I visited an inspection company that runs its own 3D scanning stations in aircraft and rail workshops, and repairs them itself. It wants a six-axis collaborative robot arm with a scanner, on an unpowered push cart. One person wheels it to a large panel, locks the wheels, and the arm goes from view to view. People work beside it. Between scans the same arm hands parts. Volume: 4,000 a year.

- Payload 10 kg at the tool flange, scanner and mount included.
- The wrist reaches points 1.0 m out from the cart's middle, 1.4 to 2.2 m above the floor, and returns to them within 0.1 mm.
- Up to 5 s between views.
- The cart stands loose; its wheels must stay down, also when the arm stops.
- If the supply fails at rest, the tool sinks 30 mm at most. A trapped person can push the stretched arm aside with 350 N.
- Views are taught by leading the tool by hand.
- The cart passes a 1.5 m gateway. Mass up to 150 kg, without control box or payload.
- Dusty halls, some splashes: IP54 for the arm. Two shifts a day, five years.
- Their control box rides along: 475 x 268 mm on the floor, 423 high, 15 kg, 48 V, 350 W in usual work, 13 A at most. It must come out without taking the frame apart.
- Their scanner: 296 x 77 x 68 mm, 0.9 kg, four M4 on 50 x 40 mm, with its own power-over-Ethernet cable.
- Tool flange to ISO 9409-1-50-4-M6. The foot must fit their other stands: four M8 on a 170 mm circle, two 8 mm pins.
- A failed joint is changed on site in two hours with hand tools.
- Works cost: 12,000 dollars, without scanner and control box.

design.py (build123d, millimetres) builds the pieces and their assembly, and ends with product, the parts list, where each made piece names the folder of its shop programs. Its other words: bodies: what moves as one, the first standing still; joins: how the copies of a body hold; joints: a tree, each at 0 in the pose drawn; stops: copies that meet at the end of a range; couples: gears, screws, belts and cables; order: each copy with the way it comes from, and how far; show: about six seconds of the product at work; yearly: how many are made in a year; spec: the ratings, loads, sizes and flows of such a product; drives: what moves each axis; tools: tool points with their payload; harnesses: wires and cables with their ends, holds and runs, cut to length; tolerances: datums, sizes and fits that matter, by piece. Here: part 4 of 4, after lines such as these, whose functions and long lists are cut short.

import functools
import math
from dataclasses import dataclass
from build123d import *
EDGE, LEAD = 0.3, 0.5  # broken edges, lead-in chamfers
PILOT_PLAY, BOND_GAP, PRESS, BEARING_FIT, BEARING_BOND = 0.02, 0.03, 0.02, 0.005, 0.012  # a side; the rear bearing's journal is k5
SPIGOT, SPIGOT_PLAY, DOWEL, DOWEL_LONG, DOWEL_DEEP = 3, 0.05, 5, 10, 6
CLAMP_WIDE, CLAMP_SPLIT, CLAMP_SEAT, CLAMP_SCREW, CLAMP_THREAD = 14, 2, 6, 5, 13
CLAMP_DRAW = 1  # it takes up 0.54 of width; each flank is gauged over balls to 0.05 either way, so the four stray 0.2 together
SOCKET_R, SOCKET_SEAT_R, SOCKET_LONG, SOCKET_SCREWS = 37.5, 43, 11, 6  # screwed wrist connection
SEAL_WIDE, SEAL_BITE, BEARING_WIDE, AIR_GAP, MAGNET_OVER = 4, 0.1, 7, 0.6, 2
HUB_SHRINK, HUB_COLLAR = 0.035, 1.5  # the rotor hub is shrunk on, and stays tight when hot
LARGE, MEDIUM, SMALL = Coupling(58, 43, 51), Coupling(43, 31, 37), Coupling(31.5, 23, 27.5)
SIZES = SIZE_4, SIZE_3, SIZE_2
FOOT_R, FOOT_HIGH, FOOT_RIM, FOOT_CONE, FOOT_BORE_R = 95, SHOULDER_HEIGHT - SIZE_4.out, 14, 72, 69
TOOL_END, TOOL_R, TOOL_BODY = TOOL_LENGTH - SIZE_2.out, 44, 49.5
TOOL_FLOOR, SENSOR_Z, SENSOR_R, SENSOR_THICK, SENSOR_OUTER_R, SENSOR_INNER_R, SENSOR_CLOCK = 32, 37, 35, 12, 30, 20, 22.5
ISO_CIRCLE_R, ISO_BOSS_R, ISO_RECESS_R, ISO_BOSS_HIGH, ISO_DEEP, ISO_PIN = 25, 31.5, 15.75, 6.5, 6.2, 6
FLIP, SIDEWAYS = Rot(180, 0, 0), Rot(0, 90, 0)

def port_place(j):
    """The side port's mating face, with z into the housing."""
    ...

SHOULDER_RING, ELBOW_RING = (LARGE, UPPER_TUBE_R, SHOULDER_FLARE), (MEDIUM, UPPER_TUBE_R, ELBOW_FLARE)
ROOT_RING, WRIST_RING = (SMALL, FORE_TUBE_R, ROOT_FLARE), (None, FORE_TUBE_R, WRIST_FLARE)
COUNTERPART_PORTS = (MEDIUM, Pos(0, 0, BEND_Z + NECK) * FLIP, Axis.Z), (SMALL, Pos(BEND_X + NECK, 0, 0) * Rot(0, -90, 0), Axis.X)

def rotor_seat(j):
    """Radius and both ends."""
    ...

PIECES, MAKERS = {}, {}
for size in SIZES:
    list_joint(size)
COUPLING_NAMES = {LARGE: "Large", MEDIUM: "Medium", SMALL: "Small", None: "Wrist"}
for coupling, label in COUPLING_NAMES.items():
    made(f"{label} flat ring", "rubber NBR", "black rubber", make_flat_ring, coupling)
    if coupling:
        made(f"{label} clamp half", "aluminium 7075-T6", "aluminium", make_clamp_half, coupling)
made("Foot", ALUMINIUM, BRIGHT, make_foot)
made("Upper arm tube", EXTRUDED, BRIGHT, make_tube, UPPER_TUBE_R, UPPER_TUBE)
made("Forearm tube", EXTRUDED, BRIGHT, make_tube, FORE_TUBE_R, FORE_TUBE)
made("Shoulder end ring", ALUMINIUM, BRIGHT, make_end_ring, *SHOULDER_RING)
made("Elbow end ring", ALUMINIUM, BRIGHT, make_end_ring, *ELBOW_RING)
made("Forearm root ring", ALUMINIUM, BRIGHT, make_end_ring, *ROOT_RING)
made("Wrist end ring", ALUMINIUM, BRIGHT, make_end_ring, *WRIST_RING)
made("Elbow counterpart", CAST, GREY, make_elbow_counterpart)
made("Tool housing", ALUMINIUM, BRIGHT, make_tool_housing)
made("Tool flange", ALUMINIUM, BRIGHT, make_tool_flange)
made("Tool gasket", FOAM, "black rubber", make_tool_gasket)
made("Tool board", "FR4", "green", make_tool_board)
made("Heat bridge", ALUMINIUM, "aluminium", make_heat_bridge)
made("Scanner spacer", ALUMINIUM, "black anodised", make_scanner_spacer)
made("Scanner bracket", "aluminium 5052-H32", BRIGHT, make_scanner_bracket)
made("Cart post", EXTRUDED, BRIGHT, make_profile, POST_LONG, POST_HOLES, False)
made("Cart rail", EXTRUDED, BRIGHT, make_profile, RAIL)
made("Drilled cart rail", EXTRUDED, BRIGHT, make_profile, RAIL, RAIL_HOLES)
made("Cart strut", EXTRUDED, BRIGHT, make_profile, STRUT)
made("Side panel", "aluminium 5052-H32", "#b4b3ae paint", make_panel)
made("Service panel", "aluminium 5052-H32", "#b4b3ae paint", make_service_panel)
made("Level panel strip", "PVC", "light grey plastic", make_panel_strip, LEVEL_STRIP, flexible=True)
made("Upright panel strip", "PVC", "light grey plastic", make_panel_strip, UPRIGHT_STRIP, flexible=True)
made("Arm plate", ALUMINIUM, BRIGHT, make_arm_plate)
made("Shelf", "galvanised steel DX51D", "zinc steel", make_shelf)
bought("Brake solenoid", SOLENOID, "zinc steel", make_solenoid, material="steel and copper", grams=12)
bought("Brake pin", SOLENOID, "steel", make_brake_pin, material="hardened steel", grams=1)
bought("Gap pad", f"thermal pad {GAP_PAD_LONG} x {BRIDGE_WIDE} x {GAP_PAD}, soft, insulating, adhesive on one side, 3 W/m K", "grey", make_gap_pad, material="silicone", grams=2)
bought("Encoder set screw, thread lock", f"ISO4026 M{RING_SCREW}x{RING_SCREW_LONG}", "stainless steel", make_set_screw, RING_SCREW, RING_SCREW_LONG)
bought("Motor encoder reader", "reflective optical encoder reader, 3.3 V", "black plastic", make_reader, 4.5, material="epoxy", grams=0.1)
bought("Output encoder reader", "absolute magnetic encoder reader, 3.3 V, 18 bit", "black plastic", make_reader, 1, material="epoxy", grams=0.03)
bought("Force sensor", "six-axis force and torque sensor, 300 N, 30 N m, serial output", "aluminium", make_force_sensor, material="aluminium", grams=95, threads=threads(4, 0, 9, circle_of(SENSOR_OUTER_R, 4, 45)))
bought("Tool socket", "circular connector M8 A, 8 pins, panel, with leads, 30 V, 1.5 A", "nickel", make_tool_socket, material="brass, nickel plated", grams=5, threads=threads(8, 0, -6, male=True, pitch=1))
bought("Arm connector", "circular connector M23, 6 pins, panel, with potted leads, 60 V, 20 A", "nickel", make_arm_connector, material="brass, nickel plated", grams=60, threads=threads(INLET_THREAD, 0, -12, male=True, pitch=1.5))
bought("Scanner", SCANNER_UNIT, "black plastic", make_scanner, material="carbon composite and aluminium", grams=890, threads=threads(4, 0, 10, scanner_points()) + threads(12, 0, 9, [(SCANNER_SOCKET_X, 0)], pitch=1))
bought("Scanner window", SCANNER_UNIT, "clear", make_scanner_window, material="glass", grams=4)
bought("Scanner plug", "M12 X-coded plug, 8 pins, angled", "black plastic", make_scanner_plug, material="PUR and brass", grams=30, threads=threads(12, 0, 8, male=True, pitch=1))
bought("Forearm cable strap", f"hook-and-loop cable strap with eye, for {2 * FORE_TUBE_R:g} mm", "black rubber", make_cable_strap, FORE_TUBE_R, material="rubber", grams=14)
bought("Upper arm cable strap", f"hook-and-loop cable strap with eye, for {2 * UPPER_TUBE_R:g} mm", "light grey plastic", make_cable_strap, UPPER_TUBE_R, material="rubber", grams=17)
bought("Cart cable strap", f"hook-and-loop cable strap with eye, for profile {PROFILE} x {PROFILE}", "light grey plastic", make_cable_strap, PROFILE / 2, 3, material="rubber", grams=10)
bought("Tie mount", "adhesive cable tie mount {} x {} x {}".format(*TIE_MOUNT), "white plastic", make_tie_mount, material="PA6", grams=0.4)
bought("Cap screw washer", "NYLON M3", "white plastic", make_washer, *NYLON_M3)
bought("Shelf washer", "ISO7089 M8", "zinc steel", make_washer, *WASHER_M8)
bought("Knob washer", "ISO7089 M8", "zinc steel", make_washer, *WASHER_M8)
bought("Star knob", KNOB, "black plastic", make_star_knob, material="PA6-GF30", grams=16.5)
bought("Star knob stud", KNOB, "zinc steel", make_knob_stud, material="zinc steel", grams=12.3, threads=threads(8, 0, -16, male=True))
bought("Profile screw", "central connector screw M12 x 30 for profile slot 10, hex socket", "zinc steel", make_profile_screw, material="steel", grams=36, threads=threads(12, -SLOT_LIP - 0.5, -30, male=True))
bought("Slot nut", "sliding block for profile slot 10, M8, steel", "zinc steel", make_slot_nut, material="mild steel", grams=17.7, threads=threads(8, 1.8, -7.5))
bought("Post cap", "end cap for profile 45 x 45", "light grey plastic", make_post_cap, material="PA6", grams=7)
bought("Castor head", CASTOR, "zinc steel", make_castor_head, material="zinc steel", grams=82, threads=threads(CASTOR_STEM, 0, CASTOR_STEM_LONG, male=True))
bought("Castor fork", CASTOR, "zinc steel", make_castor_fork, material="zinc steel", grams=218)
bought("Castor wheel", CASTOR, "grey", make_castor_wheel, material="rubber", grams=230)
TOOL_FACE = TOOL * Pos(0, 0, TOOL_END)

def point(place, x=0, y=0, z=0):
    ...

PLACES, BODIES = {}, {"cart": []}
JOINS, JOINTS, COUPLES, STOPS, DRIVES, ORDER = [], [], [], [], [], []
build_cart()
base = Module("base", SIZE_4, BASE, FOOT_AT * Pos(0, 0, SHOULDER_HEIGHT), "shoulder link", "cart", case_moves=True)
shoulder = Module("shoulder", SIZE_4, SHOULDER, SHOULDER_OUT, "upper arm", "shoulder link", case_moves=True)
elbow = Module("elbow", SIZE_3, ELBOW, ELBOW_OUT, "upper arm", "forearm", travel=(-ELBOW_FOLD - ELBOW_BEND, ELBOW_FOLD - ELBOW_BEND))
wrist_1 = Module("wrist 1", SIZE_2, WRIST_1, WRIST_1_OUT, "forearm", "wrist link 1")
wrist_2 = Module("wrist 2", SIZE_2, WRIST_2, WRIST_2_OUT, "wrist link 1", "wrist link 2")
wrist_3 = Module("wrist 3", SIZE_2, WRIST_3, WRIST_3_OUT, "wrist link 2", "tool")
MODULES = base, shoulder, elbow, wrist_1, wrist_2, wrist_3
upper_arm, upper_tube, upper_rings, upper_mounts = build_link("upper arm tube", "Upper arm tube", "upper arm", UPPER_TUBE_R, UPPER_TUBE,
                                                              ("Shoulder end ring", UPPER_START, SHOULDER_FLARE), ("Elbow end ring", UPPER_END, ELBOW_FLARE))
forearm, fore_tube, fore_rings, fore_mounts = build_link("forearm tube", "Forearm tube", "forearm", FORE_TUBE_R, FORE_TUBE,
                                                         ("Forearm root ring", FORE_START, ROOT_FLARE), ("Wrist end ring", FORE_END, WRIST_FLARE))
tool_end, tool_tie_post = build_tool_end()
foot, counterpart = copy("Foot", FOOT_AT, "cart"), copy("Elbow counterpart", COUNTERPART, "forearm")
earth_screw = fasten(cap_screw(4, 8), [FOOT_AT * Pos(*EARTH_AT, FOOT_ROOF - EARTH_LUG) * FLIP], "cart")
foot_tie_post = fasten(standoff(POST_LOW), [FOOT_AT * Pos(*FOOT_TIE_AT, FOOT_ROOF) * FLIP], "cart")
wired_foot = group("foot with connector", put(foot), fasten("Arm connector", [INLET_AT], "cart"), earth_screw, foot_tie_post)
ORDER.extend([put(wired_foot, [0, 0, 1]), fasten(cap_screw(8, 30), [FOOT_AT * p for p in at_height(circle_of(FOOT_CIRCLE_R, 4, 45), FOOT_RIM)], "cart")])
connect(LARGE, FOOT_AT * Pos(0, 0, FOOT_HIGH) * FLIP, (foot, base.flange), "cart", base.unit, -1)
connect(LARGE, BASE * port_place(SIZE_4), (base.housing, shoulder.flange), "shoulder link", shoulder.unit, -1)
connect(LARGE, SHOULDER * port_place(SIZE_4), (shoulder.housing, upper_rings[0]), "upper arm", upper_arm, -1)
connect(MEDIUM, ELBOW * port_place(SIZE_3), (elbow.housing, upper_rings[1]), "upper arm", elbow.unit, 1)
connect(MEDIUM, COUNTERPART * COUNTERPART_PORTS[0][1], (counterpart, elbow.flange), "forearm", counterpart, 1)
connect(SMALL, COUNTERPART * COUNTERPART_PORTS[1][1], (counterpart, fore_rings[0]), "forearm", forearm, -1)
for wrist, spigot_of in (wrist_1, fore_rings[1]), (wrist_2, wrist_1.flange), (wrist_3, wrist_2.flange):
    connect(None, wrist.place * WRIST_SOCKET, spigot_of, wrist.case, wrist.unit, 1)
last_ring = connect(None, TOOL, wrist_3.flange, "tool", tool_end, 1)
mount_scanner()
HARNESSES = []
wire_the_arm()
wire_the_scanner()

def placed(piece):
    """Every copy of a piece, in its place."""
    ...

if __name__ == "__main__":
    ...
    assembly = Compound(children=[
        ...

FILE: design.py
        *placed("Countersunk screw M4x12, thread lock"),  # Countersunk screw M4x12, thread lock
        *placed("Wrist flat ring"),  # Wrist flat ring
        *placed("Size 4 cap gasket"),  # Size 4 cap gasket
        *placed("Size 4 cap"),  # Size 4 cap
        *placed("Cap screw washer"),  # Cap screw washer
        *placed("Pan screw M3x8, nylon patch"),  # Pan screw M3x8, nylon patch
        *placed("Size 3 cap gasket"),  # Size 3 cap gasket
        *placed("Size 3 cap"),  # Size 3 cap
        *placed("Size 2 cap gasket"),  # Size 2 cap gasket
        *placed("Size 2 cap"),  # Size 2 cap
        *placed("Scanner spacer"),  # Scanner spacer
        *placed("Dowel 6x32"),  # Dowel 6x32
        *placed("Scanner bracket"),  # Scanner bracket
        *placed("Countersunk screw M6x35, thread lock"),  # Countersunk screw M6x35, thread lock
        *placed("Scanner"),  # Scanner
        *placed("Scanner window"),  # Scanner window
        *placed("Scanner plug"),  # Scanner plug
        *placed("Forearm cable strap"),  # Forearm cable strap
        *placed("Upper arm cable strap"),  # Upper arm cable strap
        *placed("Cart cable strap"),  # Cart cable strap
    ])

def close_sizes():
    """The sizes that are held closer than ISO 2768-mK."""
    def fit(r, z, size, place=Location(), **more):
        return {"at": point(place, 0, r, z), "size": size, **more}

    def drawing(face, *features):
        return {"general": "ISO 2768-mK", "datums": [face, features[0]["at"]], "features": list(features)}

    def connection(c, place, male=False):
        """Its mating face, pilot and dowel hole."""
        if not c:
            return point(place, SOCKET_R * 0.2, SOCKET_R + LEAD), fit(SOCKET_R - PILOT_PLAY * male, -1.5 if male else 1.5, "h7" if male else "H7", place)
        return (point(place, 0, c.dowel_r), fit(c.pilot_r - SPIGOT_PLAY * male, -SPIGOT / 2 if male else SPIGOT, "h7" if male else "H7", place),
                {"at": point(place, c.dowel_r, 0, DOWEL_DEEP / 2), "size": "H7", "position": 0.03})

    large_end, small_end = (connection(c, place) for c, place, _ in COUNTERPART_PORTS)
    table = {"Foot": drawing(*connection(LARGE, Pos(0, 0, FOOT_HIGH) * FLIP)), "Elbow counterpart": drawing(*large_end, *small_end[1:]),
             "Tool housing": drawing(*connection(None, Location()), fit(SENSOR_R + PILOT_PLAY, SENSOR_Z + 1, "H7")),
             "Tool flange": drawing([0, ISO_CIRCLE_R, TOOL_END], fit(ISO_RECESS_R, TOOL_END - 3, "H7"), fit(ISO_BOSS_R, TOOL_END - 3, "h8"), fit(10 - PILOT_PLAY, SENSOR_Z + SENSOR_THICK - 1, "h7"))}
    for name, (c, *_) in ("Shoulder end ring", SHOULDER_RING), ("Elbow end ring", ELBOW_RING), ("Forearm root ring", ROOT_RING), ("Wrist end ring", WRIST_RING):
        table[name] = drawing(*connection(c, Location(), True))
    for c in LARGE, MEDIUM, SMALL:
        table[f"{COUPLING_NAMES[c]} clamp half"] = drawing([0, c.screw_r, CLAMP_WIDE / 2], fit(c.lip_r + CLAMP_DRAW, 0, "JS10"))
    for j in SIZES:
        n, front, rear, middle = j.name, j.front_bearing + BEARING_WIDE / 2, j.rear_bearing + BEARING_WIDE / 2, j.stack_z + j.stack / 2
        table[f"{n} housing"] = drawing([0, j.pitch_r, j.seat], fit(j.gear_r, j.seat - 5, "H6"), fit(j.bearing_r + BEARING_BOND, front, "H6", position=0.03, ra=0.8),
                                        fit(j.stator_r + BOND_GAP, middle, "H7", position=0.04), *connection(j.coupling, port_place(j))[1:])
        table[f"{n} output flange"] = drawing(*connection(j.coupling, Pos(0, 0, -j.out), True), fit(j.spline_r + PILOT_PLAY, j.spline_z + 1, "H7"))
        table[f"{n} rear plate"] = drawing([0, j.plate_screw_r, j.plate_z], fit(j.stator_r + BOND_GAP - BEARING_FIT, j.plate_z - LEAD, "h6"), fit(j.bearing_r + BEARING_FIT, rear, "H6", position=0.03, ra=0.8))
        table[f"{n} motor shaft"] = drawing([0, j.journal_r + 1, j.hub_top], fit(j.journal_r - BEARING_BOND, front, "h5"), fit(j.journal_r + BEARING_FIT, rear, "h5", position=0.01),
                                            fit(j.nose_r - BEARING_BOND, j.roller_z, "h5", position=0.01), fit(j.hub_r + HUB_SHRINK if j.hub_r else rotor_seat(j)[0], middle, "h7"))
        table[f"{n} cable tube"] = drawing([0, j.tube_r - 1, j.tube_start], fit(j.tube_end_r - BEARING_FIT, j.shaft_end, "h7"))
        if j.hub_r:
            table[f"{n} rotor hub"] = drawing([0, j.hub_r + 3, rotor_seat(j)[1]], fit(j.hub_r, middle, "JS7"), fit(rotor_seat(j)[0], middle, "h7"))
    return table


product = {
    "name": "Six-axis collaborative robot arm with 3D scanner on a push cart",
    "yearly": 4000,
    "pieces": {name: PIECES[name] for name in PLACES},
    "bodies": BODIES,
    "joins": JOINS,
    "joints": JOINTS,
    "stops": STOPS,
    "couples": COUPLES,
    "drives": DRIVES,
    "tools": [{"on": "Tool flange-1", "at": point(TOOL_FACE), "payload_kg": 10}],  # the rating includes the scanner and its mount, which are here counted on top
    "harnesses": HARNESSES,
    "tolerances": close_sizes(),
    "order": ORDER,
    "show": [{"move": {"base": 35, "shoulder": 5, "elbow": 35, "wrist 1": 35, "wrist 2": -10, "wrist 3": -40}, "seconds": 1.5},
             {"move": {"base": -60, "shoulder": -20, "elbow": 70, "wrist 1": 40, "wrist 2": 25, "wrist 3": 180}, "seconds": 2},
             {"move": {"base": 20, "shoulder": -28, "elbow": 85, "wrist 1": 65, "wrist 2": -30, "wrist 3": -180}, "seconds": 2.5},
             {"move": {"base": 0, "shoulder": 0, "elbow": 0, "wrist 1": 0, "wrist 2": 0, "wrist 3": 0}, "seconds": 1.5}],
    # The arm's 33.5 kg, with 1.7 kg of scanner and mount and 100 kg of cart, both estimated; IP54 is the arm's alone
    "spec": {"grams": 135000, "volts": 48, "watts": 350, "ip": 54, "mates": [["Tool flange-1", "PCD 50"], ["Foot-1", "PCD 170"]]},
}
